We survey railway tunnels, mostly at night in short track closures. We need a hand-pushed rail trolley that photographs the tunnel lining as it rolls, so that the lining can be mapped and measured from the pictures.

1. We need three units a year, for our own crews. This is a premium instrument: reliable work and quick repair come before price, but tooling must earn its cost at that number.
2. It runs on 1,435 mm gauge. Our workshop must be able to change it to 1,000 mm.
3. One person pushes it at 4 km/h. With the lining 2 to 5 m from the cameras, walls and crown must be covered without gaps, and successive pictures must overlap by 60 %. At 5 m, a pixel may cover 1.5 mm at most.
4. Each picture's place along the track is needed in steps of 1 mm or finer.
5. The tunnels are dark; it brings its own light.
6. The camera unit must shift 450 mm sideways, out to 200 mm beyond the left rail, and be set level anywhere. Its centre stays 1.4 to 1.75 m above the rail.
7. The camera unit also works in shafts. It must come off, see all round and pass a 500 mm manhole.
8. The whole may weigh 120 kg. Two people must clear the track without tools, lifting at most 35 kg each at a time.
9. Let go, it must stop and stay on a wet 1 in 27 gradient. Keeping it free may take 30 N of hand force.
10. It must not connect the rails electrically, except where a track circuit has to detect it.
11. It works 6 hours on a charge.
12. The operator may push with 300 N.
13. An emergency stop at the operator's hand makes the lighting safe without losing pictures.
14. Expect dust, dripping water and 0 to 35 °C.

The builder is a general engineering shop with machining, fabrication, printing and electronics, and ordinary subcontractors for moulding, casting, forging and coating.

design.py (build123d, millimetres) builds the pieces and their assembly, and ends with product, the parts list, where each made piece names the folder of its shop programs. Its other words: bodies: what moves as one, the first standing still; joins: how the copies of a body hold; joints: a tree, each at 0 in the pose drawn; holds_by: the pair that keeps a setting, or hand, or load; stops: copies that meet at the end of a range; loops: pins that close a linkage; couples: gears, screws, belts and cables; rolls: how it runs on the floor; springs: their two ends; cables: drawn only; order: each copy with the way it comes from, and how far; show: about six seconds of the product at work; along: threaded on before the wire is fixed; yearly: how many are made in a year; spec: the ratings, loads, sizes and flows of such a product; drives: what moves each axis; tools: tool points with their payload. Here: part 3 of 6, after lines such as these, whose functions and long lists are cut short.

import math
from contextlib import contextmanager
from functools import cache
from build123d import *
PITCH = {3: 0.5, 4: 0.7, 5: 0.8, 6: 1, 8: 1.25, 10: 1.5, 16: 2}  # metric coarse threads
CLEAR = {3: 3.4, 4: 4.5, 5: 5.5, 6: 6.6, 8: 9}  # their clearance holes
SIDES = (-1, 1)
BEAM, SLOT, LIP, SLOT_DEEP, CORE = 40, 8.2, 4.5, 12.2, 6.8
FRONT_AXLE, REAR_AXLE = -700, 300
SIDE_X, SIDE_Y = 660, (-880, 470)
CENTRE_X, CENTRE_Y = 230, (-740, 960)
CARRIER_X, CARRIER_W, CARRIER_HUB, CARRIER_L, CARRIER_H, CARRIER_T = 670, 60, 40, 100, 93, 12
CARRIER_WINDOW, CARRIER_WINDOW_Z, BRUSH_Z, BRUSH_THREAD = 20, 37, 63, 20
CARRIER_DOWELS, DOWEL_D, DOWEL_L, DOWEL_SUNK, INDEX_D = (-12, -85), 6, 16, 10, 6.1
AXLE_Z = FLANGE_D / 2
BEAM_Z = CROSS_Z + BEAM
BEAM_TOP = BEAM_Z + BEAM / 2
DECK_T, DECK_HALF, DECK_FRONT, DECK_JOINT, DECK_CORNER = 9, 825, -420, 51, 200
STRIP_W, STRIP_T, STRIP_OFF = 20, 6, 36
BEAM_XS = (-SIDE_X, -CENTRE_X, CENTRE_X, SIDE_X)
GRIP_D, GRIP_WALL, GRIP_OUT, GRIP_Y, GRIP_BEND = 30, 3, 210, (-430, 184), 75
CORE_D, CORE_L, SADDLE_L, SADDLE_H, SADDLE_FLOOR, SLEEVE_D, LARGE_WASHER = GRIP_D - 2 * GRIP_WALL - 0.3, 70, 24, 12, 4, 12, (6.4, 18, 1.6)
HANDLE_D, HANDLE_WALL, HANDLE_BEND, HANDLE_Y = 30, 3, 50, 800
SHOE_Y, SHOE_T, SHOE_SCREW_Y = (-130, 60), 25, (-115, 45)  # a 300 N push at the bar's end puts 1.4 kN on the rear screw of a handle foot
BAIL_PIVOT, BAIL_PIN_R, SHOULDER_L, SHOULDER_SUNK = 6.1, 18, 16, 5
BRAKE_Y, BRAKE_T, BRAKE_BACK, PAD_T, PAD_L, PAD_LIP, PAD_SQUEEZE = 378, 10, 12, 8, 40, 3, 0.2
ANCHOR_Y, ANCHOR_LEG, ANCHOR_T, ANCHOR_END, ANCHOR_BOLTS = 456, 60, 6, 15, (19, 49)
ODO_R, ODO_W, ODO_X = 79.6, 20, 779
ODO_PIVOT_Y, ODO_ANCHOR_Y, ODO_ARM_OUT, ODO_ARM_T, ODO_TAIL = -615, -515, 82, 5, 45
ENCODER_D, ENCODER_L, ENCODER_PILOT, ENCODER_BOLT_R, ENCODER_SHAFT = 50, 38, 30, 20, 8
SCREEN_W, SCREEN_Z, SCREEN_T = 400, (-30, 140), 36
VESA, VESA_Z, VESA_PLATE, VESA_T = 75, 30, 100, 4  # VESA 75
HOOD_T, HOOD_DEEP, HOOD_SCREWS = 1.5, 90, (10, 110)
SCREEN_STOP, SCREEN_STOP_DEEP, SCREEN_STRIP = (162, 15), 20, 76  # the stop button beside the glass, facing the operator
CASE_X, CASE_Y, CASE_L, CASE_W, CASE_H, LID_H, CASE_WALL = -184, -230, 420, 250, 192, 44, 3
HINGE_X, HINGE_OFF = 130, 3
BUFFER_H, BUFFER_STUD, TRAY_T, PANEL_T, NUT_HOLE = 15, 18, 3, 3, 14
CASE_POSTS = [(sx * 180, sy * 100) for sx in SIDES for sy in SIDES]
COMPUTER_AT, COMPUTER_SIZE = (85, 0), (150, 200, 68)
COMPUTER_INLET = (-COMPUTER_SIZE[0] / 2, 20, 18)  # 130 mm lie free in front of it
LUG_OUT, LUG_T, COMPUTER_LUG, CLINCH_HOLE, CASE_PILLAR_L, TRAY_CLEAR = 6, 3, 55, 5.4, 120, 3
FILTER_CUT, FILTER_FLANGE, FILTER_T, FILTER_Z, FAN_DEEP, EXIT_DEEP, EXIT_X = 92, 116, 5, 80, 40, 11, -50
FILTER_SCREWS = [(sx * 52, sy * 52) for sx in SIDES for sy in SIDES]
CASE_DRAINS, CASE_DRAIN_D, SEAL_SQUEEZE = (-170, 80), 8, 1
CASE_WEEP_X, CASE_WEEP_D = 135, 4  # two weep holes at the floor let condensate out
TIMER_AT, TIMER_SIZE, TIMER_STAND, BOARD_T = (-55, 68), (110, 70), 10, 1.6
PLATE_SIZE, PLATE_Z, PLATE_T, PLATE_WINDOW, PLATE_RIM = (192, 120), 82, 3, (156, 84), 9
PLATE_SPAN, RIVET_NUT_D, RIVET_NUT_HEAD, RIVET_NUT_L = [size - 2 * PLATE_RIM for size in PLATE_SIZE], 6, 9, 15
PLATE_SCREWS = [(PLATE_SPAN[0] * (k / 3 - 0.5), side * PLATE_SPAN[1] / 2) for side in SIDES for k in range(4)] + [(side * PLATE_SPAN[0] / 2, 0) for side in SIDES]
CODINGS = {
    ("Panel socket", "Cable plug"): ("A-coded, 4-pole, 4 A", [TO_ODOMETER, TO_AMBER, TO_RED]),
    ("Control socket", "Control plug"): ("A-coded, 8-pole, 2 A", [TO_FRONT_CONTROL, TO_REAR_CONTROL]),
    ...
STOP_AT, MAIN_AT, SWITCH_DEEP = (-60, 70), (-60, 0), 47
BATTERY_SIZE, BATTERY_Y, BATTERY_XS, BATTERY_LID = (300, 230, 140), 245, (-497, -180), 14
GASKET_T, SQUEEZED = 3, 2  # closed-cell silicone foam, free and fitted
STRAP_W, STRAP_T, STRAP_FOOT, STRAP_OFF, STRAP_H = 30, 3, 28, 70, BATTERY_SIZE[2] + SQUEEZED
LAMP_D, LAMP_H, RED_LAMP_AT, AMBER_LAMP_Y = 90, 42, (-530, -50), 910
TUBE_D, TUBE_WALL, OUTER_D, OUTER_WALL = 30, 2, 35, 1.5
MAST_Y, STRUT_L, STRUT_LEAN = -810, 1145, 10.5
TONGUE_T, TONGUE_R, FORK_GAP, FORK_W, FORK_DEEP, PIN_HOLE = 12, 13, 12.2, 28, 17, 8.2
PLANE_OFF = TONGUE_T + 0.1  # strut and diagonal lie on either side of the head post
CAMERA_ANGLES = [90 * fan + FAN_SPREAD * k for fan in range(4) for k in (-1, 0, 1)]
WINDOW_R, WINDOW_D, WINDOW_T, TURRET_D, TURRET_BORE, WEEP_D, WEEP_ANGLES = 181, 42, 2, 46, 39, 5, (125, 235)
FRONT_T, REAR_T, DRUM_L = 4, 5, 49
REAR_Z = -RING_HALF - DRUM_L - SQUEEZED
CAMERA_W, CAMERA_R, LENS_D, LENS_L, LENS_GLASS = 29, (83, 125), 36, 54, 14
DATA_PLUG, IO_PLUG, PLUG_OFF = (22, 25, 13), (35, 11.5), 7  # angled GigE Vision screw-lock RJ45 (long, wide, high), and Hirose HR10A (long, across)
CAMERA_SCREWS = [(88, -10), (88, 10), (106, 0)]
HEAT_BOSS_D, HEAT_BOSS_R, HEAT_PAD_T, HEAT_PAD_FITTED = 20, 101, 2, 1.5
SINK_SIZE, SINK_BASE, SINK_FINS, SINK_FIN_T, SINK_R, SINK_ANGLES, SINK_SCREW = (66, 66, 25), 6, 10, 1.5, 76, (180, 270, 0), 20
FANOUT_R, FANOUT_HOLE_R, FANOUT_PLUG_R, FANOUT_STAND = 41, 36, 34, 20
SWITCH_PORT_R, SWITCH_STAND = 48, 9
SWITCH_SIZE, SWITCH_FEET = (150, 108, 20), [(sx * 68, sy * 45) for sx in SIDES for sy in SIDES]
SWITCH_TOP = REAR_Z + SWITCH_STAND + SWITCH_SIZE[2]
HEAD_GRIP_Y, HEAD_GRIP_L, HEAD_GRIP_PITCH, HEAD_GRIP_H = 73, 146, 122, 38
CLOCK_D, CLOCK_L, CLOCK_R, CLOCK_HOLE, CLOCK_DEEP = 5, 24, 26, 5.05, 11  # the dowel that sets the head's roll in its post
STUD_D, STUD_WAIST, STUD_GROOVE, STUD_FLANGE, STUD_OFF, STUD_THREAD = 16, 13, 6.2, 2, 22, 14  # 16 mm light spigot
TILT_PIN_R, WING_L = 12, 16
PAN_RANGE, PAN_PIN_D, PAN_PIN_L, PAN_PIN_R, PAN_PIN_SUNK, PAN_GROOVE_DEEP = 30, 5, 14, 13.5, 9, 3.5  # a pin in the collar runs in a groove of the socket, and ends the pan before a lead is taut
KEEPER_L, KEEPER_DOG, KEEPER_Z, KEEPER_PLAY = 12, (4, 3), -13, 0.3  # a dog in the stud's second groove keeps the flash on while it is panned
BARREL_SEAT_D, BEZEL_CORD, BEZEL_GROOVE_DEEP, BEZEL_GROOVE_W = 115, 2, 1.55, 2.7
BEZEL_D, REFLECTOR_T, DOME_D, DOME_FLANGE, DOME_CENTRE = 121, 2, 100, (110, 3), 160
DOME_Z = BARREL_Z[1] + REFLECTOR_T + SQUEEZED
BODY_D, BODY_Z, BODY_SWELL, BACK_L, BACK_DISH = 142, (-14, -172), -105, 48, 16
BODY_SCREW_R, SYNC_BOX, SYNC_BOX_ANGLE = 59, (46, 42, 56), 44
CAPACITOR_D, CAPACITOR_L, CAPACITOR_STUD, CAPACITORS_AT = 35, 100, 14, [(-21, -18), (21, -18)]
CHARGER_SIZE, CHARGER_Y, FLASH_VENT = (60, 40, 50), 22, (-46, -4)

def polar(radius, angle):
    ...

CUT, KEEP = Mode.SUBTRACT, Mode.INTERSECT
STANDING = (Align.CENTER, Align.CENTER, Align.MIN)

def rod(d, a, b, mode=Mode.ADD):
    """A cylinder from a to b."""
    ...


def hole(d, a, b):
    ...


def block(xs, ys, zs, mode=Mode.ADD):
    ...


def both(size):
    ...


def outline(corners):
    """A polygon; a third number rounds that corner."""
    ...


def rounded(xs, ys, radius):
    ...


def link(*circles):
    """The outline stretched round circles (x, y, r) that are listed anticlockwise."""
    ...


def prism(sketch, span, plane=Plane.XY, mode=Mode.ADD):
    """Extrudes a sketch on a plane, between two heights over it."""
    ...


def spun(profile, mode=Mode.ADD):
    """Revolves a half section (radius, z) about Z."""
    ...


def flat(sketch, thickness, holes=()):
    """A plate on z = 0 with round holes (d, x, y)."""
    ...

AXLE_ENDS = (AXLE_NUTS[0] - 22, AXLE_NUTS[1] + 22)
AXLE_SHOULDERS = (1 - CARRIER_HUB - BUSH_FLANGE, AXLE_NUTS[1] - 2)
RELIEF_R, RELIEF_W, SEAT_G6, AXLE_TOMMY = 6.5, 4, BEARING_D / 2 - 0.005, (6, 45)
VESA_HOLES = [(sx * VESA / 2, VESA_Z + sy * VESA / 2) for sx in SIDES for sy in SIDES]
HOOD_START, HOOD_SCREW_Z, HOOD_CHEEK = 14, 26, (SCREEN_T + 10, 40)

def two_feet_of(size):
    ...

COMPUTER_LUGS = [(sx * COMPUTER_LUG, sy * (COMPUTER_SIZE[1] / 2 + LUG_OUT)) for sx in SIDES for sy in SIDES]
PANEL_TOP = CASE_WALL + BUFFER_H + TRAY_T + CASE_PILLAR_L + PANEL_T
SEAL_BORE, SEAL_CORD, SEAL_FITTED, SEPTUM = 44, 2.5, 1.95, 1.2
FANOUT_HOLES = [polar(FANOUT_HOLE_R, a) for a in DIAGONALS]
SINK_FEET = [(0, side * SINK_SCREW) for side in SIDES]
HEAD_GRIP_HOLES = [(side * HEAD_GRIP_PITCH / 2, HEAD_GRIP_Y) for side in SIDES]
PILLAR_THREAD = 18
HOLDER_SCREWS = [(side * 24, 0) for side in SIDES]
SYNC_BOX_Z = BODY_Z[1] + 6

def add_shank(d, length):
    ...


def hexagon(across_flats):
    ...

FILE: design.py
@cache
def make_star_knob(length, neck):
    with BuildSketch() as star:
        Circle(20)
        with PolarLocations(22.4, 7):
            Circle(6, mode=CUT)
        fillet(star.vertices(), 2.4)
    with BuildPart() as part:
        prism(star.sketch, (neck, neck + 14))
        spun([(0, 0), (20.5, 0), (20.5, neck + 8), (12, neck + 14), (0, neck + 14)], KEEP)
        rod(14, (0, 0, 0), (0, 0, neck))
        add_shank(8, length)
    return part.part


@cache
def make_wing_screw():
    with BuildPart() as part:
        spun([(0, 0), (6.5, 0), (5.5, 8), (0, 8)])
        add_shank(6, WING_L)
        for side in SIDES:
            prism(link((side * 3, 4.5, 2.5), (side * 11, 11.5, 5.5)), both(3), Plane.XZ)
            hole(5, (side * 11, -3, 11.5), (side * 11, 3, 11.5))
    return part.part


@cache
def make_thumb_screw():
    with BuildPart() as part:
        spun([(0, 0), (10.5, 0, 1), (10.5, 9, 2), (6, 9), (5.5, 8), (0, 8)])
        add_shank(6, 16)
    return part.part


@cache
def make_gland(d):
    high, r = 13 + 0.75 * d, 0.56 * d + 1.6
    with BuildPart() as part:
        rod(d, (0, 0, -8), (0, 0, 7))
        prism(hexagon(d + 3), (0, 3.5))
        spun([(0, 5.5), (r, 5.5), (r, high, 4), (0, high)])
        hole(d / 2 + 0.5, (0, 0, -8), (0, 0, high))
    return part.part


@cache
def make_vent():
    with BuildPart() as part:
        add_shank(16, 8)
        prism(hexagon(19), (0, 4))
        spun([(0, 4), (8.5, 4), (8.5, 8, 2), (0, 8)])
    return part.part


@cache
def make_desiccant():
    with BuildPart() as part:
        prism(rounded(both(50), both(24), 6), (0, 10))
    return part.part


@cache
def make_camera():
    """Lies along x, with its two locking plugs toward the axis; C-mount, 1 inch x 32."""
    back, front = CAMERA_R
    with BuildPart() as part:
        prism(rounded(both(CAMERA_W), both(CAMERA_W), 2), CAMERA_R, Plane.YZ)
        block((back - DATA_PLUG[0], back), both(DATA_PLUG[1]), (-PLUG_OFF - DATA_PLUG[2] / 2, DATA_PLUG[2] / 2 - PLUG_OFF))
        rod(IO_PLUG[1], (back - IO_PLUG[0], 0, PLUG_OFF), (back, 0, PLUG_OFF))
        hole(25.4, (front, 0, 0), (front - 5, 0, 0))
        for x, y in CAMERA_SCREWS:
            hole(3, (x, y, CAMERA_W / 2), (x, y, CAMERA_W / 2 - 4))
    return part.part


@cache
def make_heat_pad():
    with BuildPart() as part:
        Cylinder(HEAT_BOSS_D / 2, HEAT_PAD_T, align=STANDING)
    return part.part


@cache
def make_heat_sink():
    pitch = (SINK_SIZE[0] - SINK_FIN_T) / (SINK_FINS - 1)
    with BuildPart() as part:
        Box(*SINK_SIZE, align=STANDING)
        with Locations((0, 0, SINK_BASE)), GridLocations(pitch, 0, SINK_FINS - 1, 1):
            Box(pitch - SINK_FIN_T, *SINK_SIZE[1:], align=STANDING, mode=CUT)
        for x, y in SINK_FEET:
            hole(4, (x, y, 0), (x, y, SINK_BASE))
    return part.part


@cache
def make_stud_standoff():
    with BuildPart() as part:
        prism(hexagon(5.5), (0, FANOUT_STAND))
        add_shank(3, 6)
        hole(3, (0, 0, FANOUT_STAND), (0, 0, FANOUT_STAND - 8))
    return part.part


@cache
def make_keeper_screw():
    with BuildPart() as part:
        add_shank(6, KEEPER_L - KEEPER_DOG[1])
        rod(KEEPER_DOG[0], (0, 0, 0), (0, 0, -KEEPER_L))
        prism(hexagon(3), (-3, 0), mode=CUT)
    return part.part


@cache
def make_lens():
    r = LENS_D / 2
    with BuildPart() as part:
        spun([(12.7, -4), (12.7, 0), (r - 3, 0), (r - 3, 8), (r - 1, 8), (r - 1, 20), (r - 2, 20), (r - 2, 24), (r, 24), (r, LENS_L), (r - 2, LENS_L),
              (LENS_GLASS - 1, LENS_L - 2), (LENS_GLASS - 1, LENS_L - 5.3), (LENS_GLASS, LENS_L - 6), (LENS_GLASS, LENS_L - 9), (10, LENS_L - 9), (10, -4)])
    return part.part


@cache
def make_lens_glass():
    with BuildPart() as part:
        with BuildSketch(Plane.XZ):
            with BuildLine():
                Polyline((0, LENS_L - 2), (0, LENS_L - 9), (LENS_GLASS, LENS_L - 9), (LENS_GLASS, LENS_L - 6))
                RadiusArc((LENS_GLASS, LENS_L - 6), (0, LENS_L - 2), -(LENS_GLASS**2 + 16) / 8)
            make_face()
        revolve(axis=Axis.Z)
    return part.part


@cache
def make_window():
    with BuildPart() as part:
        Cylinder(WINDOW_D / 2, WINDOW_T, align=STANDING)
    return part.part


@cache
def make_o_ring(bore, cord):
    with BuildPart() as part:
        Torus((bore + cord) / 2, cord / 2)
    return part.part


@cache
def make_ethernet_switch():
    """Its rows of ports are drawn as a circle."""
    with BuildPart() as part:
        prism(rounded(both(SWITCH_SIZE[0]), both(SWITCH_SIZE[1]), 5), (SWITCH_STAND, SWITCH_STAND + SWITCH_SIZE[2]))
        for x, y in SWITCH_FEET:
            rod(10, (x, y, 0), (x, y, SWITCH_STAND))
            hole(4, (x, y, 0), (x, y, 8))
        with Locations(*[Rot(0, 0, a) * Pos(SWITCH_PORT_R, 0, SWITCH_STAND + SWITCH_SIZE[2]) for a in CAMERA_ANGLES]):
            Box(9, 13, 6, align=STANDING)
        for x, y in FANOUT_HOLES:
            hole(3, (x, y, SWITCH_STAND + SWITCH_SIZE[2]), (x, y, SWITCH_STAND + SWITCH_SIZE[2] - 8))
    return part.part

@cache
def make_head_handle():
    half, high = HEAD_GRIP_L / 2, HEAD_GRIP_H
    with BuildPart() as part:
        prism(outline([(-half, 0), (24 - half, 0), (28 - half, high - 11, 10), (half - 28, high - 11, 10), (half - 24, 0), (half, 0), (half, 10), (half - 14, high, 16), (14 - half, high, 16), (-half, 10)]), both(23), Plane.XZ)
        fillet([e for e in part.edges() if abs(e.center().Y) > 11 and e.center().Z > 1], 2.5)
        prism(rounded(both(HEAD_GRIP_L - 56), both(11), 2), (high - 2, high), mode=CUT)
        hole(4, (0, 0, 0), (0, 0, high))
        for x, _ in HEAD_GRIP_HOLES:
            hole(CLEAR[6], (x, 0, 0), (x, 0, high))
            hole(11, (x, 0, 8), (x, 0, high))
    return part.part


@cache
def make_cover_socket(size):
    with BuildPart() as part:
        prism(rounded(both(size[0]), both(size[1]), 1), (-FRONT_T - 7, 0))
        prism(rounded(both(size[0] + 4), both(size[1] + 4), 2), (0, 3))
        prism(rounded(both(size[0] - 4), both(size[1] - 4), 1), (0, 3), mode=CUT)
    return part.part


@cache
def make_dome():
    r = DOME_D / 2
    with BuildPart() as part:
        with BuildSketch(Plane.XZ):
            with BuildLine():
                Polyline((r - 2.5, DOME_CENTRE), (r - 2.5, DOME_Z), (DOME_FLANGE[0] / 2, DOME_Z), (DOME_FLANGE[0] / 2, DOME_Z + DOME_FLANGE[1]), (r, DOME_Z + DOME_FLANGE[1]), (r, DOME_CENTRE))
                CenterArc((0, DOME_CENTRE), r, 0, 90)
                Line((0, DOME_CENTRE + r), (0, DOME_CENTRE + r - 2.5))
                CenterArc((0, DOME_CENTRE), r - 2.5, 0, 90)
            make_face()
        revolve(axis=Axis.Z)
    return part.part


@cache
def make_lamp_holder():
    with BuildPart() as part:
        rod(58, (0, 0, 0), (0, 0, 10))
        rod(24, (0, 0, -26), (0, 0, 0))
        for x, y in HOLDER_SCREWS:
            hole(3, (x, y, 0), (x, y, 7))
            hole(3, (0, x, 2), (0, x, 10))
    return part.part


@cache
def make_xenon_tube():
    with BuildPart() as part:
        with BuildSketch(Plane.XZ):
            with Locations((24, 46)):
                Circle(6)
        revolve(axis=Axis.Z, revolution_arc=345)
        for x, _ in HOLDER_SCREWS:
            rod(3, (0, x, 2), (0, x, 10))
            rod(7, (0, x, 10), (0, x, 44))
    return part.part


@cache
def make_capacitor():
    with BuildPart() as part:
        spun([(0, 0), (CAPACITOR_D / 2, 0), (CAPACITOR_D / 2, -CAPACITOR_L, 2), (0, -CAPACITOR_L)])
        rod(8, (0, 0, 0), (0, 0, CAPACITOR_STUD))
    return part.part


@cache
def make_sync_box():
    """Saddled on the flash body, toward +x."""
    with BuildPart() as part:
        prism(rounded((BODY_D / 2 - 6, BODY_D / 2 + SYNC_BOX[1]), both(SYNC_BOX[0]), 4), (SYNC_BOX_Z, SYNC_BOX_Z + SYNC_BOX[2]))
        hole(BODY_D, (0, 0, BODY_Z[1]), (0, 0, 0))
    return part.part


@cache
def make_sync_strap():
    corner = (BODY_D / 2 + SYNC_BOX[1] - 4, SYNC_BOX[0] / 2 - 4)
    loop = lambda t: link((0, 0, BODY_D / 2 + t), (corner[0], -corner[1], 4 + t), (*corner, 4 + t))
    with BuildPart() as part:
        prism(loop(1.2), (SYNC_BOX_Z + 3, SYNC_BOX_Z + 19))
        with Locations(Rot(0, 0, -38) * Pos(BODY_D / 2 + 2.5, 0, SYNC_BOX_Z + 11)):
            Box(5, 18, 22)
        prism(loop(0), (SYNC_BOX_Z - 3, SYNC_BOX_Z + 25), mode=CUT)
    return part.part


BUNDLE_OFF, BUNDLE_R = 27, 12


@cache
def make_cable_strap():
    """Round the strut and the cables, which lie toward -y; its loose end hangs down."""
    loop = lambda t: link((0, 0, TUBE_D / 2 + t), (0, -BUNDLE_OFF, BUNDLE_R + t))
    with BuildPart() as part:
        prism(loop(1.2), both(20))
        prism(link((0, -2, 7), (-98, -128, 7)), (BUNDLE_OFF + BUNDLE_R + 0.1, BUNDLE_OFF + BUNDLE_R + 1.3), Plane.XZ)
        prism(loop(0), both(24), mode=CUT)
    return part.part


@cache
def make_cable_tie():
    loop = lambda t: link((0, 0, HANDLE_D / 2 + t), (0, HANDLE_D / 2 + 4, 7 + t))
    with BuildPart() as part:
        prism(loop(1), both(12))
        prism(loop(0), both(12), mode=CUT)
    return part.part


@cache
def make_encoder():
    with BuildPart() as part:
        spun([(0, -ENCODER_L), (ENCODER_D / 2, -ENCODER_L, 3), (ENCODER_D / 2, 0), (ENCODER_PILOT / 2, 0), (ENCODER_PILOT / 2, 5), (0, 5)])
        hole(ENCODER_SHAFT, (0, 0, -16), (0, 0, 5))
        for a in (0, 120, 240):
            hole(3, (*polar(ENCODER_BOLT_R, a), 0), (*polar(ENCODER_BOLT_R, a), -7))
    return part.part


ODO_FACE = ODO_X - SIDE_X - BEAM / 2 - ODO_ARM_OUT  # from the encoder's face to the measuring wheel


@cache
def make_encoder_shaft():
    with BuildPart() as part:
        rod(ENCODER_SHAFT - 0.04, (0, 0, -16), (0, 0, 20))
    return part.part


@cache
def make_measuring_wheel():
    r, bore = ODO_R - 7, ENCODER_SHAFT / 2
    with BuildPart() as part:
        spun([(bore, -10), (11, -10), (11, 7), (r - 5, 7), (r - 5, 0), (r, 0), (r, ODO_W), (r - 5, ODO_W), (r - 5, 11), (bore, 11)])
        hole(4, (0, 0, -4), (0, 11, -4))
    return part.part


@cache
def make_measuring_tyre():
    with BuildPart() as part:
        spun([(ODO_R - 7, 0), (ODO_R, 0, 1.5), (ODO_R, ODO_W, 1.5), (ODO_R - 7, ODO_W)])
    return part.part


@cache
def make_set_screw():
    with BuildPart() as part:
        add_shank(4, 6)
        prism(hexagon(2), (-2, 0), mode=CUT)
    return part.part


@cache
def make_monitor():
    """z runs from its back to its glass."""
    low, top = SCREEN_Z
    with BuildPart() as part:
        for z, inset in ((0, 22), (HOOD_START, 0)):
            with BuildSketch(Plane.XY.offset(z)):
                add(rounded((inset - SCREEN_W / 2, SCREEN_W / 2 - inset), (low + inset / 3, top - inset), 4))
        loft()
        prism(rounded(both(SCREEN_W), SCREEN_Z, 4), (HOOD_START, SCREEN_T))
        block((12 - SCREEN_W / 2, SCREEN_W / 2 - SCREEN_STRIP), (low + 12, top - 12), (SCREEN_T - 1, SCREEN_T), CUT)
        hole(22, (*SCREEN_STOP, SCREEN_T), (*SCREEN_STOP, SCREEN_T - SCREEN_STOP_DEEP - 1))
        for side in SIDES:
            prism(rounded((side * (VESA_PLATE / 2 + 4), side * (SCREEN_W / 2 - 34)), (low + 14, top - 44), 4), (-3, 0))
        with Locations((0, top - 11, 6)), GridLocations(160, 0, 2, 1):
            Box(156, 9, 8, mode=CUT)
        block(both(150), (top - 34, top - 29), (0, 1.5), CUT)
        for x, y in VESA_HOLES:
            hole(4, (x, y, 0), (x, y, 8))
        for side in SIDES:
            for y in HOOD_SCREWS:
                hole(4, (side * SCREEN_W / 2, y, HOOD_SCREW_Z), (side * (SCREEN_W / 2 - 8), y, HOOD_SCREW_Z))
    return part.part


def add_case_shell(ys, zs, floor):
    """A panelled tray with an edge frame and corner caps; floor is the closed one of its two faces."""
    inward = 1 if floor == zs[0] else -1
    prism(rounded(both(CASE_L), ys, 7), zs)
    if inward < 0:
        block(both(CASE_L - 24), (ys[0] + 12, ys[1] - 12), (floor - 1.2, floor), CUT)
    for y, way in ((ys[0], 1), (ys[1], -1)):
        block(both(CASE_L - 24), (y, y + way), (zs[0] + 12, zs[1] - 12), CUT)
    for side in SIDES:
        for y, way in ((ys[0], 1), (ys[1], -1)):
            prism(rounded((side * (CASE_L / 2 + 1), side * (CASE_L / 2 - 28)), (y - way, y + way * 28), 7), (floor - (inward < 0) * inward, floor + inward * 28))
    prism(rounded(both(CASE_L - 2 * CASE_WALL), (ys[0] + CASE_WALL, ys[1] - CASE_WALL), 4), (floor + inward * CASE_WALL, sum(zs) - floor), mode=CUT)


HINGE_AT = (-CASE_W / 2 - HINGE_OFF, CASE_H + 0.5)


@cache
def make_case():
    """Its two latches are drawn shut up, in one piece with it."""
    with BuildPart() as part:
        add_case_shell(both(CASE_W), (0, CASE_H), 0)
        for side in SIDES:
            xs = (side * (HINGE_X - 19), side * (HINGE_X + 19))
            block(xs, (HINGE_AT[0] - 9, 1 - CASE_W / 2), (CASE_H - 13, HINGE_AT[1] + HINGE_OFF))
            block(xs, (HINGE_AT[0] + 1.5, CASE_W), (CASE_H, CASE_H + 9), CUT)
            block(xs, (HINGE_AT[0], CASE_W), (HINGE_AT[1] + 1.8, CASE_H + 9), CUT)
            block((side * (HINGE_X - 7), side * (HINGE_X + 7)), (HINGE_AT[0] - 5, HINGE_AT[0] + 3), (HINGE_AT[1] - 5, CASE_H + 9), CUT)
            hole(2.1, (xs[0], *HINGE_AT), (xs[1], *HINGE_AT))
            block(xs, (CASE_W / 2 - 1, CASE_W / 2 + 3), (CASE_H - 42, CASE_H - 2))
            prism(rounded((side * (HINGE_X - 11), side * (HINGE_X + 11)), (CASE_H - 38, CASE_H - 4), 4), (-CASE_W / 2 - 3, -CASE_W / 2 - 8), Plane.XZ)
        block((CASE_L / 2 - CASE_WALL - 1, CASE_L), both(FILTER_CUT), (FILTER_Z - FILTER_CUT / 2, FILTER_Z + FILTER_CUT / 2), CUT)
        block((EXIT_X - FILTER_CUT / 2, EXIT_X + FILTER_CUT / 2), (CASE_W / 2 - CASE_WALL - 1, CASE_W), (FILTER_Z - FILTER_CUT / 2, FILTER_Z + FILTER_CUT / 2), CUT)
        for u, z in FILTER_SCREWS:
            hole(CLEAR[4], (CASE_L / 2 - CASE_WALL - 1, u, FILTER_Z + z), (CASE_L, u, FILTER_Z + z))
            hole(CLEAR[4], (EXIT_X + u, CASE_W / 2 - CASE_WALL - 1, FILTER_Z + z), (EXIT_X + u, CASE_W, FILTER_Z + z))
        for x in CASE_DRAINS:
            hole(CASE_DRAIN_D, (x, CASE_W / 2 - CASE_WALL - 1, PANEL_TOP + CASE_DRAIN_D / 2), (x, CASE_W, PANEL_TOP + CASE_DRAIN_D / 2))
        for side in SIDES:
            hole(CASE_WEEP_D, (side * CASE_WEEP_X, CASE_W / 2 - CASE_WALL - 1, CASE_WALL + CASE_WEEP_D / 2 - 0.5), (side * CASE_WEEP_X, CASE_W, CASE_WALL + CASE_WEEP_D / 2 - 0.5))
        block((-CASE_L, CASE_WALL + 1 - CASE_L / 2), both(PLATE_WINDOW[0]), (PLATE_Z - PLATE_WINDOW[1] / 2, PLATE_Z + PLATE_WINDOW[1] / 2), CUT)
        for y, z in PLATE_SCREWS:
            hole(RIVET_NUT_D, (-CASE_L, y, PLATE_Z + z), (CASE_WALL + 1 - CASE_L / 2, y, PLATE_Z + z))
        for x, y in CASE_POSTS:
            hole(CLEAR[6], (x, y, 0), (x, y, CASE_WALL))
    return part.part


@cache
def make_case_lid():
    """Drawn shut, about its hinge."""
    middle = HINGE_OFF + CASE_W / 2
    with BuildPart() as part:
        add_case_shell((HINGE_OFF, HINGE_OFF + CASE_W), (0, LID_H), LID_H)
        with BuildLine() as bow:
            FilletPolyline((-64, middle - 6, LID_H + 7), (-58, middle + 52, LID_H + 7), (58, middle + 52, LID_H + 7), (64, middle - 6, LID_H + 7), radius=44)
        with BuildSketch(Plane(bow.line @ 0, z_dir=bow.line % 0)):
            Circle(7.5)
        sweep(path=bow.line)
        for side in SIDES:
            prism(rounded((side * 42, side * 84), (middle - 17, middle + 1), 7), (LID_H - 2, LID_H + 3))
            prism(rounded((side * 53, side * 74), (middle - 15, middle - 1), 3), (LID_H, LID_H + 15))
            for x in (47, 79):
                rod(6, (side * x, middle - 8, LID_H), (side * x, middle - 8, LID_H + 4.5))
            block((side * (HINGE_X - 6.5), side * (HINGE_X + 6.5)), (-2, HINGE_OFF + 1), (-0.4, 3))
            rod(2, (side * (HINGE_X - 18), 0, 0), (side * (HINGE_X + 18), 0, 0))
            block((side * (HINGE_X - 14), side * (HINGE_X + 14)), (HINGE_OFF + CASE_W - 1, HINGE_OFF + CASE_W + 3), (2, 20))
            rod(9, (side * HINGE_X, HINGE_OFF + CASE_W, 11), (side * HINGE_X, HINGE_OFF + CASE_W + 10, 11))
            for end in SIDES:  # the corner plates are angles, each with two rivets
                corner = lambda dx, dy: (side * (CASE_L / 2 - dx), middle + end * (CASE_W / 2 - dy))
                block(*zip(corner(17, 17), corner(30, 30)), (LID_H - 1.2, LID_H + 2), CUT)
                for spot in (corner(22, 8), corner(8, 22)):
                    rod(4, (*spot, LID_H), (*spot, LID_H + 1.8))
        with Locations((0, middle + 45, LID_H + 7)), GridLocations(19, 0, 3, 1):  # finger ridges under the handle
            Sphere(4)
    return part.part


@cache
def make_buffer():
    with BuildPart() as part:
        rod(20, (0, 0, 0), (0, 0, BUFFER_H))
        rod(6, (0, 0, -BUFFER_STUD), (0, 0, BUFFER_H + BUFFER_STUD))
    return part.part


@cache
def make_finned_unit(size, lugs, fins):
    """On a base plate that stands out on two sides, for screws from above."""
    reach_x, reach_y = (2 * (v + LUG_OUT) for v in lugs[-1])
    with BuildPart() as part:
        prism(rounded(both(size[0]), both(size[1]), 3), (0, size[2]))
        if fins:
            with Locations((0, 0, size[2])), GridLocations(size[0] / (fins + 1), 0, fins, 1):
                Box(size[0] / (fins + 1) - 3, size[1], size[2] / 3, mode=CUT)
        add(flat(rounded(both(reach_x), both(reach_y), 5), LUG_T, [(CLEAR[4], *p) for p in lugs]))
    return part.part


@cache
def make_flash_charger():
    with BuildPart() as part:
        prism(rounded(both(CHARGER_SIZE[0]), both(CHARGER_SIZE[1]), 3), (0, CHARGER_SIZE[2]))
        for x, y in two_feet_of(CHARGER_SIZE):
            hole(4, (x, y, 0), (x, y, 8))
    return part.part


@cache
def make_computer():
    x, y, z = COMPUTER_INLET
    with BuildPart() as part:
        add(make_finned_unit(COMPUTER_SIZE, tuple(COMPUTER_LUGS), 14))
        hole(12, COMPUTER_INLET, (x + 9, y, z))
    return part.part


@cache
def make_filter(deep):
    """A louvred grille over a filter mat, with the fan behind it if it is deep; y is up, and the mat and blades are left out."""
    inner = FILTER_CUT - 10
    with BuildPart() as part:
        add(flat(rounded(both(FILTER_FLANGE), both(FILTER_FLANGE), 6), FILTER_T, [(CLEAR[4], *p) for p in FILTER_SCREWS]))
        block(both(FILTER_CUT - 1), both(FILTER_CUT - 1), (-deep, 0))
        hole(inner, (0, 0, -deep), (0, 0, -3))
        for y in range(-36, 37, 9):
            prism(outline([(y - 5, FILTER_T), (y, FILTER_T), (y + 8, -4), (y + 3, -4)]), both(inner), Plane.YZ, CUT)
    return part.part


@cache
def make_panel_socket():
    with BuildPart() as part:
        rod(16, (0, 0, -18), (0, 0, 0))
        prism(hexagon(19), (0, 4))
        rod(15, (0, 0, 4), (0, 0, 12))
        hole(12, (0, 0, 3), (0, 0, 12))
    return part.part


@cache
def make_cable_plug():
    with BuildPart() as part:
        spun([(0, -8), (6, -8), (6, 0), (9.5, 0), (9.5, 11), (8.5, 11), (8.5, 28), (5.5, 42), (0, 42)])
    return part.part


@cache
def make_stop_button(deep):
    """The clip-on contact block is drawn as a round tail."""
    with BuildPart() as part:
        spun([(0, -deep), (10.5, -deep), (10.5, -14), (11, -14), (11, 0), (14.75, 0), (14.75, 11), (9, 11), (9, 20), (20, 20), (20, 37, 8), (0, 39)])
    return part.part


@cache
def make_main_switch():
    """The clip-on contact block is drawn as a round tail."""
    with BuildPart() as part:
        spun([(0, -SWITCH_DEEP), (10.5, -SWITCH_DEEP), (10.5, -14), (11, -14), (11, 0), (22, 0), (22, 7, 2), (0, 7)])
        prism(link((-16, 0, 5), (20, 0, 3)), (7, 26))
    return part.part


@cache
def make_fuse_holder():
    with BuildPart() as part:
        spun([(0, -40), (7, -40), (7, -12), (8, -12), (8, 0), (10.5, 0), (10.5, 3), (8, 3), (8, 14, 2), (0, 14)])
    return part.part


@cache
def make_battery():
    with BuildPart() as part:
        prism(rounded(both(BATTERY_SIZE[0]), both(BATTERY_SIZE[1] - 1), 10), (0, BATTERY_SIZE[2] - BATTERY_LID))
        block((-10, 30), (-BATTERY_SIZE[1] / 2 - 10, 0), (84, 108))
        for side in SIDES:
            block((STRAP_OFF + side * (STRAP_W / 2 + 0.2), STRAP_OFF + side * (STRAP_W / 2 + 6)), both(BATTERY_SIZE[1] + 5), (10, BATTERY_SIZE[2] - BATTERY_LID))
    return part.part


@cache
def make_battery_lid():
    with BuildPart() as part:
        prism(rounded(both(BATTERY_SIZE[0]), both(BATTERY_SIZE[1]), 10), (BATTERY_SIZE[2] - BATTERY_LID, BATTERY_SIZE[2]))
        fillet(part.edges().group_by(Axis.Z)[-1], 5)
        for side in SIDES:
            block((STRAP_OFF + side * (STRAP_W / 2 + 0.2), STRAP_OFF + side * (STRAP_W / 2 + 6)), both(BATTERY_SIZE[1] - 30), (BATTERY_SIZE[2], BATTERY_SIZE[2] + 3))
    return part.part


@cache
def make_warning_lamp(stud):
    r = LAMP_D / 2
    with BuildPart() as part:
        spun([(0, 0), (r, 0), (r, 10), (r - 3, 10), (r - 6, LAMP_H, 18), (0, LAMP_H)])
        add_shank(8, stud)
    return part.part


# ---------------------------------------------------------------- parts list

def made(folder, material, finish, **more):
    return dict(folder=folder, material=material, finish=finish, **more)


def bought(name, material, finish, grams, *threads, **more):
    return dict(bought=name, material=material, finish=finish, grams=grams, **({"threads": list(threads)} if threads else {}), **more)


def male(d, a, b, pitch=None):
    return {"male": True, "d": d, "pitch": pitch or PITCH[d], "from": list(a), "to": list(b)}


def female(d, a, b, pitch=None):
    return {**male(d, a, b, pitch), "male": False}


def stud(d, length, pitch=None):
    return male(d, (0, 0, 0), (0, 0, -length), pitch)


def feet_threads(feet):
    return [female(4, (x, y, 0), (x, y, 8)) for x, y in feet]


ALU, PROFILE, SHEET, STAINLESS = "aluminium 6061-T6", "aluminium 6063-T6", "aluminium 5052-H32", "stainless steel 304"
BRIGHT, BLACK, PLASTIC, RUBBER = "aluminium", "#1c1c1e paint", "black plastic", "black rubber"
HOOD_GREY, CASE_GREY, DYED = "#8798a6 paint", "#3d3e42 paint", "#19191b anodised aluminium"
FOAM = "foam"  # closed-cell silicone
CASE_NAME = "instrument case 420 x 250 x 236 with stop hinges, lid handle and cut-outs"
ENCODER_NAME = "incremental encoder 50 mm, 1000 pulses, quadrature, 12 V, NPN open-collector outputs, IP67"
BATTERY_NAME = "LiFePO4 battery pack 25.6 V 40 Ah with protection board, thermistor and 20 A fuse, IP65"
LENS_NAME = "C-mount lens 16 mm f/2.8 for 1.1 inch sensors, with lock screws on focus and iris"
MEASURING_NAME = "measuring wheel, 500 mm circumference, polyurethane tyre, bore 8"

PIECES = {
    "Cross beam": made("cross_beam", PROFILE, BRIGHT),
    "Side beam": made("side_beam", PROFILE, BRIGHT),
    "Centre beam": made("centre_beam", PROFILE, BLACK),
    "Beam cap": bought("end cap for 40 x 40 profile", "PA6", PLASTIC, 7),
    "Cross beam cap": bought("end cap for 40 x 80 profile", "PA6", PLASTIC, 14),
    "Slot nut": bought("T-slot nut for profile, slot 8, M8, steel", "mild steel", "zinc steel", 12.6, female(8, (0, 0, 1.2), (0, 0, -6.4))),
    "Front deck": made("front_deck", "plywood", "#2b2b2e paint"),
    "Rear deck": made("rear_deck", "plywood", "#2b2b2e paint"),
    "Edge strip": made("edge_strip", PROFILE, BRIGHT),
    "Carrying handle": made("carrying_handle", "aluminium 6061-T4", BRIGHT),
    "Handle core": made("handle_core", ALU, BRIGHT),
    "Handle saddle": made("handle_saddle", ALU, BRIGHT),
    "Crush sleeve": bought("aluminium round spacer M6 x 30, plain, outside 12", "aluminium", BRIGHT, 6.6),
    "Handle bearer": made("handle_bearer", PROFILE, BRIGHT),
    "Bearer plug": bought("ribbed plug for 30 x 30 x 3 square tube", "LDPE", PLASTIC, 5),
    "Wheel carrier": made("wheel_carrier", ALU, BRIGHT),
    "Carrier dowel": {"bought": f"ISO2338 {DOWEL_D}x{DOWEL_L}"},
    "Shorting brush": bought("spring-loaded copper-graphite earthing brush in an insulating M10 holder, 10 N, with 4 mm socket", "PBT", PLASTIC, 14, stud(10, BRUSH_THREAD - 4)),
    "Insulating bush": made("insulating_bush", "phenolic laminate", "#6b4423 plastic"),
    "Axle": made("axle", "stainless steel 303", "stainless steel", threads=[male(16, (0, 0, AXLE_ENDS[1]), (0, 0, AXLE_SHOULDERS[1] + RELIEF_W)), male(16, (0, 0, AXLE_ENDS[0]), (0, 0, AXLE_SHOULDERS[0] - RELIEF_W))]),
    "Wheel": made("wheel", ALU, BRIGHT),
    "Bearing inner ring": {"bought": "BEARING 6004"},
    "Bearing outer ring": {"bought": "BEARING 6004"},
    "Bearing spacer": made("bearing_spacer", "stainless steel 303", "stainless steel"),
    "Circlip": bought("bore circlip DIN 472 42 x 1.75", "spring steel", "blackened steel", 5.5, flexible=True),
    "Brake pivot": made("brake_pivot", "phosphor bronze", "bronze"),
    "Brake lever": made("brake_lever", ALU, BRIGHT),
    "Brake pad": made("brake_pad", "rubber NBR", RUBBER),
    "Brake anchor": made("brake_anchor", PROFILE, BLACK),
    "Brake spring": made("brake_spring", "spring steel", "blackened steel"),
    "Cable adjuster": bought("slotted Bowden cable adjuster M6 with lock nut", "brass", "nickel", 9, stud(6, 11)),
    "Barrel nipple": bought("barrel nipple 6 x 10, soldered on a 2 mm brake wire", "brass", "brass", 2.3),
    "Odometer post": made("odometer_post", ALU, BRIGHT),
    "Odometer hub": made("odometer_hub", "phosphor bronze", "bronze"),
    "Odometer arm": made("odometer_arm", ALU, BRIGHT),
    "Spring tab": made("spring_tab", STAINLESS, "stainless steel"),
    "Odometer spring": made("odometer_spring", "spring steel", "blackened steel"),
    "Encoder": bought(ENCODER_NAME, "aluminium", BRIGHT, 180, *[female(3, (*polar(ENCODER_BOLT_R, a), 0), (*polar(ENCODER_BOLT_R, a), -7)) for a in (0, 120, 240)]),
    "Encoder shaft": bought(ENCODER_NAME, "stainless steel", "stainless steel", 18),
    "Measuring wheel": bought(MEASURING_NAME, "aluminium", BRIGHT, 280, female(4, (0, 11, -4), (0, 4, -4))),
    "Measuring tyre": bought(MEASURING_NAME, "TPU", RUBBER, 80),
    "Set screw": {"bought": "ISO4026 M4x6"},
    "Handle stub": made("handle_stub", "aluminium 7075-T6", BRIGHT),
    "Handle foot": made("handle_foot", ALU, BRIGHT),
    "Push handle": made("push_handle", STAINLESS, "stainless steel"),
    "Bail bracket": made("bail_bracket", ALU, BRIGHT),
    "Bracket cap": made("clamp_cap", ALU, BRIGHT),
    "Bail lever": made("bail_lever", ALU, BRIGHT),
    "Bail bar": made("bail_bar", ALU, BRIGHT),
    "Bail stop pin": bought("hardened dowel pin 6 m6 x 20, steel, ISO 8734", "hardened steel, 60 HRC", "ground steel", 4.4),
    "Shoulder screw": bought("shoulder screw 6 x 16, M5, ISO 7379", "alloy steel", "blackened steel", 7.3, male(5, (0, 0, -SHOULDER_L), (0, 0, -SHOULDER_L - 9.5))),
    "Screen mount": made("screen_mount", ALU, DYED),
    "Screen cap": made("clamp_cap", ALU, DYED),
    "Screen plate": made("screen_plate", ALU, BRIGHT),
    "Sun hood": made("sun_hood", SHEET, BLACK),
    "Monitor": bought("sunlight-readable touch terminal 400 x 170 with Ethernet and a 22 mm button seat, 9 to 36 V 20 W, IP65, VESA 75", "aluminium", PLASTIC, 1900, *feet_threads(VESA_HOLES),
                      *[female(4, (s * SCREEN_W / 2, y, HOOD_SCREW_Z), (s * (SCREEN_W / 2 - 8), y, HOOD_SCREW_Z)) for s in SIDES for y in HOOD_SCREWS],
                      female(22, (*SCREEN_STOP, SCREEN_T), (*SCREEN_STOP, SCREEN_T - 16), 1.5)),
    "Handle stop button": bought("short-body emergency stop button 22 mm, 40 mm head, twist release, 1 NC, 3 A, IP67", "PA6", "#d01810 plastic", 40, stud(22, 14, 1.5)),
    "Cable tie": bought("hook-and-loop cable tie 12 mm", "PA6", "#2d49b8 plastic", 2, flexible=True),
    "Amber lamp": bought("LED warning lamp 12 V 3 W, amber, M8 stud", "PC", "#ff8a00 plastic", 140, stud(8, 11)),
    "Red lamp": bought("LED warning lamp 12 V 3 W, red, M8 stud", "PC", "#e0200c plastic", 140, stud(8, 22)),
    "Battery": bought(BATTERY_NAME, "ABS", "#ff8c14 plastic", 9600),
    "Battery lid": bought(BATTERY_NAME, "ABS", "#2b2b2e plastic", 400),
    "Battery strap": made("battery_strap", SHEET, BLACK),
    "Strap pad": made("strap_pad", FOAM, RUBBER),
    "Tee nut": bought("tee nut M6 x 9, four prongs, steel", "mild steel", "zinc steel", 3.8, female(6, (0, 0, -7.7), (0, 0, 1.3))),
    "Knurled nut": bought("flat knurled nut M6, 24 mm, with locking patch", "stainless steel", "stainless steel", 19, female(6, (0, 0, 0), (0, 0, 6))),
    "Case": bought(CASE_NAME, "aluminium", CASE_GREY, 2300),
    "Case lid": bought(CASE_NAME, "aluminium", CASE_GREY, 1100),
    "Rubber buffer": bought("rubber buffer mount 20 x 15 M6, two studs 18 mm", "rubber NR", RUBBER, 21, stud(6, BUFFER_STUD), male(6, (0, 0, BUFFER_H), (0, 0, BUFFER_H + BUFFER_STUD))),
    "Case tray": made("case_tray", SHEET, BRIGHT),
    "Case panel": made("case_panel", SHEET, BLACK),
    "Panel seal": made("panel_seal", FOAM, RUBBER),
    "Filter fan": bought("filter fan 24 V 4 W, 25 m3/h, IP54, cut-out 92", "ABS", PLASTIC, 210),
    "Exit filter": bought("exit filter, IP54, cut-out 92", "ABS", PLASTIC, 80),
    "Connector plate": made("connector_plate", SHEET, BLACK),
    "Plate gasket": made("plate_gasket", FOAM, RUBBER),
    "Rivet nut": bought("closed-end sealing rivet nut M4, 2 mm spacer head, sheet 0.5-3, steel", "mild steel", "zinc steel", 2.4, female(4, (0, 0, -5), (0, 0, 2 - RIVET_NUT_L))),
    "Clinch nut": {"bought": "CLINCH M4"},
    "Case pillar": bought("hexagon standoff M6 x 120, female-female, 10 across flats, aluminium", "aluminium", BRIGHT, 25,
                          female(6, (0, 0, 0), (0, 0, PILLAR_THREAD)), female(6, (0, 0, CASE_PILLAR_L), (0, 0, CASE_PILLAR_L - PILLAR_THREAD))),
    "Computer": bought("fanless computer with 8 TB of SSD, a 10 Gb and a 1 Gb port, 19 V 60 W, IP65, flange mount", "aluminium", BLACK, 3100, female(12, COMPUTER_INLET, (COMPUTER_INLET[0] + 9, *COMPUTER_INLET[1:]), 1)),
    "Camera converter": bought("DC/DC converter 24 V to 12 V, 120 W, flange mount", "aluminium", BRIGHT, 280),
    "Computer converter": bought("DC/DC converter 24 V to 19 V, 120 W, flange mount", "aluminium", BRIGHT, 280),
    "Flash relay": bought("power relay, 24 V coil with suppressor, 30 A, flange mount", "PBT", PLASTIC, 60),
    "Diode module": bought("dual ideal-diode module, 2 x 20 A, 36 V, flange mount", "aluminium", BLACK, 60),
    "Timing board": made("timing_board", "FR4", "green"),
    "Short standoff": bought("hexagon standoff M3 x 10, female-female, brass", "brass", "brass", 1.6, female(3, (0, 0, 0), (0, 0, TIMER_STAND))),
    "Stop button": bought("emergency stop button 22 mm, 40 mm head, twist release, 1 NC, 6 A, IP67", "PA6", "#d01810 plastic", 55, stud(22, 14, 1.5)),
    "Main switch": bought("main switch 22 mm, 2-pole, 32 V 32 A, IP67", "PA6", "#e0b000 plastic", 70, stud(22, 14, 1.5)),
    "Battery fuse": bought("sealed panel fuse holder 6.3 x 32 with 15 A fuse", "PBT", PLASTIC, 16, stud(16, 12, 1.5)),
    "Branch fuse": bought("sealed panel fuse holder 6.3 x 32 with 10 A fuse", "PBT", PLASTIC, 16, stud(16, 12, 1.5)),
    "Control fuse": bought("sealed panel fuse holder 6.3 x 32 with 3 A fuse", "PBT", PLASTIC, 16, stud(16, 12, 1.5)),
    # The sockets and plugs are drawn without their pins and keys
    **{socket: bought(f"M12 panel socket, {coding}, M16 mount, IP67", "brass", "nickel", 22, stud(16, 18, 1.5), female(12, (0, 0, 12), (0, 0, 3), 1)) for (socket, _), (coding, _) in CODINGS.items()},
    **{plug: bought(f"M12 cable plug, {coding}, IP67", "PA6", PLASTIC, 20, stud(12, 8, 1)) for (_, plug), (coding, _) in CODINGS.items()},
    "Panel nut M12": bought("panel nut M12 x 1.5", "brass", "nickel", 2, female(12, (0, 0, 0), (0, 0, 3), 1.5)),
    "Panel nut M16": bought("panel nut M16 x 1.5", "brass", "nickel", 3, female(16, (0, 0, 0), (0, 0, 3), 1.5)),
    "Panel nut M22": bought("panel nut M22 x 1.5", "brass", "nickel", 5, female(22, (0, 0, 0), (0, 0, 3), 1.5)),
    "Foot pad": made("foot_pad", ALU, BRIGHT),
    "Mast foot": made("mast_foot", ALU, BRIGHT),
    "Ball lock pin": bought("ball lock pin 8 mm, grip 28, with push button", "stainless steel", "stainless steel", 32),
    "Stay knuckle": made("stay_knuckle", ALU, BRIGHT),
    "Pinch end": made("pinch_end", ALU, DYED),
    "Bright pinch end": made("pinch_end", ALU, BRIGHT),
    "Apex end": made("apex_end", ALU, DYED),
    "Foot end": made("foot_end", ALU, DYED),
    "Tube clamp": made("tube_clamp", ALU, DYED),
    "Slide collar": made("slide_collar", ALU, BRIGHT),
    "Slide plug": made("slide_plug", "acetal (POM)", "white plastic"),
    "Plug pin": {"bought": "ISO2338 5x30"},
    "Level stop pin": {"bought": "ISO2338 5x40"},
    "Upright strut": made("upright_strut", ALU, BRIGHT),
    "Rear stay": made("rear_stay", ALU, BRIGHT),
    "Short brace": made("short_brace", ALU, BRIGHT),
    "Long diagonal": made("long_diagonal", ALU, BRIGHT),
    "Outer tube": made("outer_tube", ALU, BRIGHT),
    "Head post": made("head_post", ALU, DYED),
    "Lever M6": bought("adjustable clamping lever M6 x 20, lever 45 mm", "zinc", BLACK, 38, stud(6, 20)),
    "Lever M8": bought("adjustable clamping lever M8 x 25, lever 63 mm", "zinc", BLACK, 83, stud(8, 25)),
    "Cable strap": bought("hook-and-loop strap 20 mm", "PA6", "#24272b plastic", 8, flexible=True),
    "Hood fan": made("hood_fan", "PA12", HOOD_GREY),
    "Hood liner": made("hood_liner", "PA12", "#101010 plastic"),
    "Window": bought("anti-reflection and water-repellent coated glass window 42 x 2", "glass", "clear", 7),
    "Window seal": {"bought": f"ORING {SEAL_BORE}x{SEAL_CORD}"},
    "Camera": bought("12 megapixel global-shutter GigE camera 29 x 29 x 42, C-mount, 12 V 3 W, with locking plugs", "aluminium", "#2a2d33 paint", 90,
                     female(25.4, (CAMERA_R[1], 0, 0), (CAMERA_R[1] - 5, 0, 0), 0.794), *[female(3, (x, y, CAMERA_W / 2), (x, y, CAMERA_W / 2 - 4)) for x, y in CAMERA_SCREWS]),
    "Lens": bought(LENS_NAME, "aluminium", BLACK, 60, stud(25.4, 4, 0.794)),
    "Lens glass": bought(LENS_NAME, "glass", "clear", 25),
    "Camera carrier": made("camera_carrier", ALU, BLACK),
    "Carrier spacer": made("carrier_spacer", ALU, BRIGHT),
    "Pillar": made("pillar", ALU, BRIGHT),
    "Trigger board": made("trigger_board", "FR4", "green"),
    "Long standoff": bought("hexagon standoff M3 x 20, male-female, brass", "brass", "brass", 4, stud(3, 6), female(3, (0, 0, FANOUT_STAND), (0, 0, FANOUT_STAND - 8))),
    "Heat pad": bought("self-adhesive thermal gap pad 20 x 2, 5 W/mK", "silicone", "grey plastic", 2),
    "Heat sink": bought("extruded heat sink 66 x 66 x 25, black anodised", "aluminium", DYED, 120, *[female(4, (x, y, 0), (x, y, SINK_BASE)) for x, y in SINK_FEET]),
    "Ethernet switch": bought("Ethernet switch module, 12 x 1 Gb and 1 x 10 Gb, 12 V 12 W, supply lead with VH plug", "aluminium", BRIGHT, 300, *feet_threads(SWITCH_FEET),
                              *[female(3, (x, y, SWITCH_TOP - REAR_Z), (x, y, SWITCH_TOP - REAR_Z - 8)) for x, y in FANOUT_HOLES]),
    "Switch drum": made("switch_drum", "PA12", HOOD_GREY),
    "Front cover": made("front_cover", ALU, "#f2f2f2 paint"),
    "Rear cover": made("rear_cover", ALU, "#f2f2f2 paint"),
    "Cover gasket": made("cover_gasket", FOAM, RUBBER),
    "Spigot": made("spigot", ALU, BRIGHT),
    "Rear spigot": made("rear_spigot", ALU, BRIGHT),
    "Clocking pin": {"bought": f"ISO2338 {CLOCK_D}x{CLOCK_L}"},
    "Head handle": bought("bridge handle, 122 mm centres", "PA6-GF30", "#38383a plastic", 55),
    "Thumb screw": bought("knurled thumb screw M6 x 16, head 21, with locking patch", "aluminium", "#50535a paint", 12, stud(6, 16)),
    "Sync socket": bought("twin flash sync panel socket with a lead and XH plug", "PA6", PLASTIC, 10),
    "Service socket": bought("two-pole trigger test panel socket with a lead and XH plug", "PA6", PLASTIC, 4),
    "Gland M16": bought("dome-top gland M16 x 1.5, 5 to 8 mm cable, IP68", "PA6", PLASTIC, 8, stud(16, 8, 1.5)),
    "Gland M12": bought("dome-top gland M12 x 1.5, 3 to 6.5 mm cable, IP68", "PA6", PLASTIC, 5, stud(12, 8, 1.5)),
    "Vent": bought("membrane vent M16 x 1.5", "PA6", PLASTIC, 4, stud(16, 8, 1.5)),
    "Desiccant": bought("self-adhesive silica gel cartridge", "PC", "white plastic", 12),
    "Spigot clamp": made("spigot_clamp", ALU, DYED),
    "Socket arm": made("socket_arm", ALU, DYED),
    "Flash stud": made("flash_stud", "brass C360", "brass", threads=[male(10, (0, 0, -STUD_THREAD), (0, 0, -3))]),
    "Collar saddle": made("collar_saddle", ALU, "#3c3e42 paint"),
    "Collar jaw": made("collar_jaw", ALU, "#3c3e42 paint"),
    "Tilt stop pin": bought("hardened dowel pin 6 m6 x 20, steel, ISO 8734", "hardened steel, 60 HRC", "ground steel", 4.4),
    "Pan stop pin": {"bought": f"ISO2338 {PAN_PIN_D}x{PAN_PIN_L}"},
    "Tilt knob": bought("star knob 40, M8 x 25 stud, DIN 6336", "PA6-GF30", PLASTIC, 30, stud(8, 25)),
    "Collar knob": bought("star knob 40, M8 x 50 stud, long hub", "PA6-GF30", PLASTIC, 40, stud(8, 50)),

    "Wing screw": bought("wing screw M6 x 16, DIN 316, with locking patch", "mild steel", "zinc steel", 13, stud(6, WING_L)),
    "Keeper screw": bought("dog point set screw M6 x 12, ISO 4028, with locking patch", "alloy steel", "blackened steel", 1.7, stud(6, KEEPER_L - KEEPER_DOG[1])),
    "Flash barrel": made("flash_barrel", ALU, BLACK),
    "Flash bezel": made("flash_bezel", ALU, BRIGHT),
    "Bezel seal": {"bought": f"ORING {BARREL_SEAT_D}x{BEZEL_CORD}"},
    "Reflector": made("reflector", SHEET, BRIGHT),
    "Dome gasket": made("dome_gasket", FOAM, "white plastic"),
    "Dome": bought("borosilicate flash dome 100 mm with flange", "glass", "clear", 190),
    "Lamp holder": bought("ceramic flash tube socket with trigger coil", "ceramic", "white plastic", 60, *[female(3, (x, y, 0), (x, y, 7)) for x, y in HOLDER_SCREWS]),
    "Xenon tube": bought("plug-in quartz xenon ring tube for strobe duty, 100 J a flash, 100 W mean", "glass", "white plastic", 20),
    "Flash capacitor": bought("strobe capacitor for repeated discharge, 470 uF 400 V, 85 C, screw terminals, M8 stud", "aluminium", "#1d2f66 plastic", 130, male(8, (0, 0, 0), (0, 0, CAPACITOR_STUD))),
    "Flash charger": bought("potted flash charger and IGBT module on a base plate, with bleed resistor, thermal cut-out and open-collector ready line, 24 V to 330 V, 70 W", "aluminium", BRIGHT, 200,
                            *feet_threads(two_feet_of(CHARGER_SIZE))),
    "Discharge relay": bought("potted discharge module, flange mount: two-pole relay with 24 V coil, contacts for 400 V 0.5 A DC, and 1 kohm resistor for 60 J a pulse", "PBT", PLASTIC, 60),
    "Flash body": made("flash_body", "PA12", "#222226 plastic"),
    "Flash back": made("flash_back", ALU, DYED),
    "Back gasket": made("back_gasket", FOAM, RUBBER),
    "Sync box": bought("opto-isolated flash sync box, 12 V pulse input, delay set from 0 to 5 ms", "ABS", PLASTIC, 50),
    "Sync strap": bought("webbing strap 16 mm with buckle", "PA6", "#3a3836 plastic", 10, flexible=True),
    "Washer M8": {"bought": "ISO7089 M8"},
    "Washer M16": bought("heavy washer M16, 17 x 40 x 6, DIN 7349", "mild steel", "zinc steel", 48.5),
    "Large washer M6": bought("large washer M6, 18 x 1.6, ISO 7093", "mild steel", "zinc steel", 2.8),
}


# ---------------------------------------------------------------- where each copy goes, in the order of assembly

# Screws without a lock nut or locking patch go in with thread lock; the spigots' flanges and the screws through the head's covers, the flashes' backs, bezels and barrels and the case's panel are bedded in sealant
PLACES, BODIES, JOINS, ORDER = {}, {"trolley": []}, [], [[]]
X, Y, Z = Vector(1, 0, 0), Vector(0, 1, 0), Vector(0, 0, 1)
FLIP = Rot(180, 0, 0)
BEDDED = Pos(0, 0, (SQUEEZED - GASKET_T) / 2)  # a foam gasket is drawn free, into both of its faces


def at(point, z=Z, x=None):
    return Location(Plane(Vector(point), x_dir=x, z_dir=z))


def point(place, x=0, y=0, z=0):
    return [round(v, 3) for v in (place * Pos(x, y, z)).position]


def way(place, x=0, y=0, z=1):
    return [round(v, 6) + 0 for v in (place * Pos(x, y, z)).position - place.position]


def copy(piece, place, body):
    PLACES.setdefault(piece, []).append(place)
    name = f"{piece}-{len(PLACES[piece])}"
    BODIES.setdefault(body, []).append(name)
    return name


def step(names, comes_from, travel=70, **more):
    ORDER[-1].append({"put": list(names), **({"from": list(comes_from), "travel": travel} if comes_from is not None else {}), **more})


def put(piece, places, body, comes_from=None, join=None, **more):
    """Adds copies and their steps; each comes along its own z unless a way is given. join: (other copy, kind)."""
    steps, names = {}, []
    for place in places if isinstance(places, list) else [places]:
        names.append(copy(piece, place, body))
        steps.setdefault(tuple(way(place) if comes_from is None else comes_from), []).append(names[-1])
        if join:
            JOINS.append([names[-1], *join])
    for direction, together in steps.items():
        step(together, None if "in_place" in more else direction, **more)
    return names if isinstance(places, list) else names[0]


@contextmanager
def group(name, comes_from, travel=200):
    ORDER.append([])
    yield
    steps = ORDER.pop()
    ORDER[-1].append({"group": name, "steps": steps})
    step(["@" + name], comes_from, travel)


STANDARDS = {"Screw": "ISO4762", "Button screw": "ISO7380", "Sunk screw": "ISO10642"}


def screw(d, length, places, body, kind="Screw"):
    PIECES[f"{kind} M{d}x{length}"] = {"bought": f"{STANDARDS[kind]} M{d}x{length}"}
    return put(f"{kind} M{d}x{length}", places, body, travel=length + 5)


def flanged_screw(length, places):
    name = f"Flanged screw M8x{length}"
    PIECES[name] = bought(f"flanged button screw M8 x {length}, ISO 7380-2", "alloy steel", "zinc steel", round(5 + 0.32 * length), stud(8, length))
    return put(name, places, "trolley", travel=length + 5)


def on_washers(length, places):
    put("Washer M8", places, "trolley")
    screw(8, length, [place * Pos(0, 0, 1.6) for place in places], "trolley")


def tapping_screw(d, length, places, body):
    PIECES[f"Tapping screw {d}x{length}"] = {"bought": f"TAPPING {d}x{length}"}
    return put(f"Tapping screw {d}x{length}", places, body, travel=length + 45)


def lock_nut(d, places, body):
    PIECES[f"Lock nut M{d}"] = {"bought": f"ISO10511 M{d}"}
    return put(f"Lock nut M{d}", places, body, travel=2 * d + 4)


def pin_joint(place, grip, length, body):
    """An M8 bolt with a lock nut along the place's z, through a grip between two heights."""
    bolt = screw(8, length, place * Pos(0, 0, grip[1]), body)
    lock_nut(8, place * Pos(0, 0, grip[0]) * FLIP, body)
    return bolt


def foot_pin(place, foot):
    """With its three ball lock pins drawn, the mast lifts off without a tool."""
    put("Ball lock pin", place * Pos(0, 0, FORK_W / 2), "trolley", join=(f"Mast foot-{foot}", "snap"), travel=45)


def across(place):
    """The place turned so that z lies along its -y."""
    return place * Rot(90, 0, 0)


BEAM_OUT = SIDE_X + BEAM / 2
CARRIERS = [at((side * CARRIER_X, y, AXLE_Z), Z, side * X) for y in (FRONT_AXLE, REAR_AXLE) for side in SIDES]
WHEEL_NAMES = ["front left wheel", "front right wheel", "rear left wheel", "rear right wheel"]
FRONT_FEET = [(-SIDE_X, MAST_Y - PLANE_OFF), (SIDE_X, MAST_Y + PLANE_OFF)]
STRIP_BOLTS = [(x, DECK_JOINT + side * STRIP_OFF) for x in BEAM_XS for side in SIDES]
FRONT_FOOT_BOLTS = [(x, y + side * STRIP_OFF) for x, y in FRONT_FEET for side in SIDES]
BRAKES = [at((side * BEAM_OUT, BRAKE_Y, BEAM_Z), side * X, Y) for side in SIDES]
POSTS = [at((-BEAM_OUT, y, BEAM_Z), -X, Y) for y in (ODO_PIVOT_Y, ODO_ANCHOR_Y)]
ANCHOR_SLOTS = [at((side * BEAM_OUT, ANCHOR_Y - y, BEAM_Z), side * X, Y) for side in SIDES for y in ANCHOR_BOLTS]
SHOE_BOLTS = [(side * CENTRE_X, HANDLE_Y + y) for side in SIDES for y in SHOE_SCREW_Y]
BEARER_TOP = BEAM_TOP - BEAM
GRIP_Z = BEARER_TOP + SADDLE_FLOOR + GRIP_D / 2
BEARER_SLOTS = [at((side * SIDE_X, y, BEARER_TOP), -Z, Y) for side in SIDES for y in GRIP_Y]
BRUSHES = [place * Pos(-CARRIER_HUB, 0, BRUSH_Z) * Rot(0, -90, 0) for place in CARRIERS[:2]]
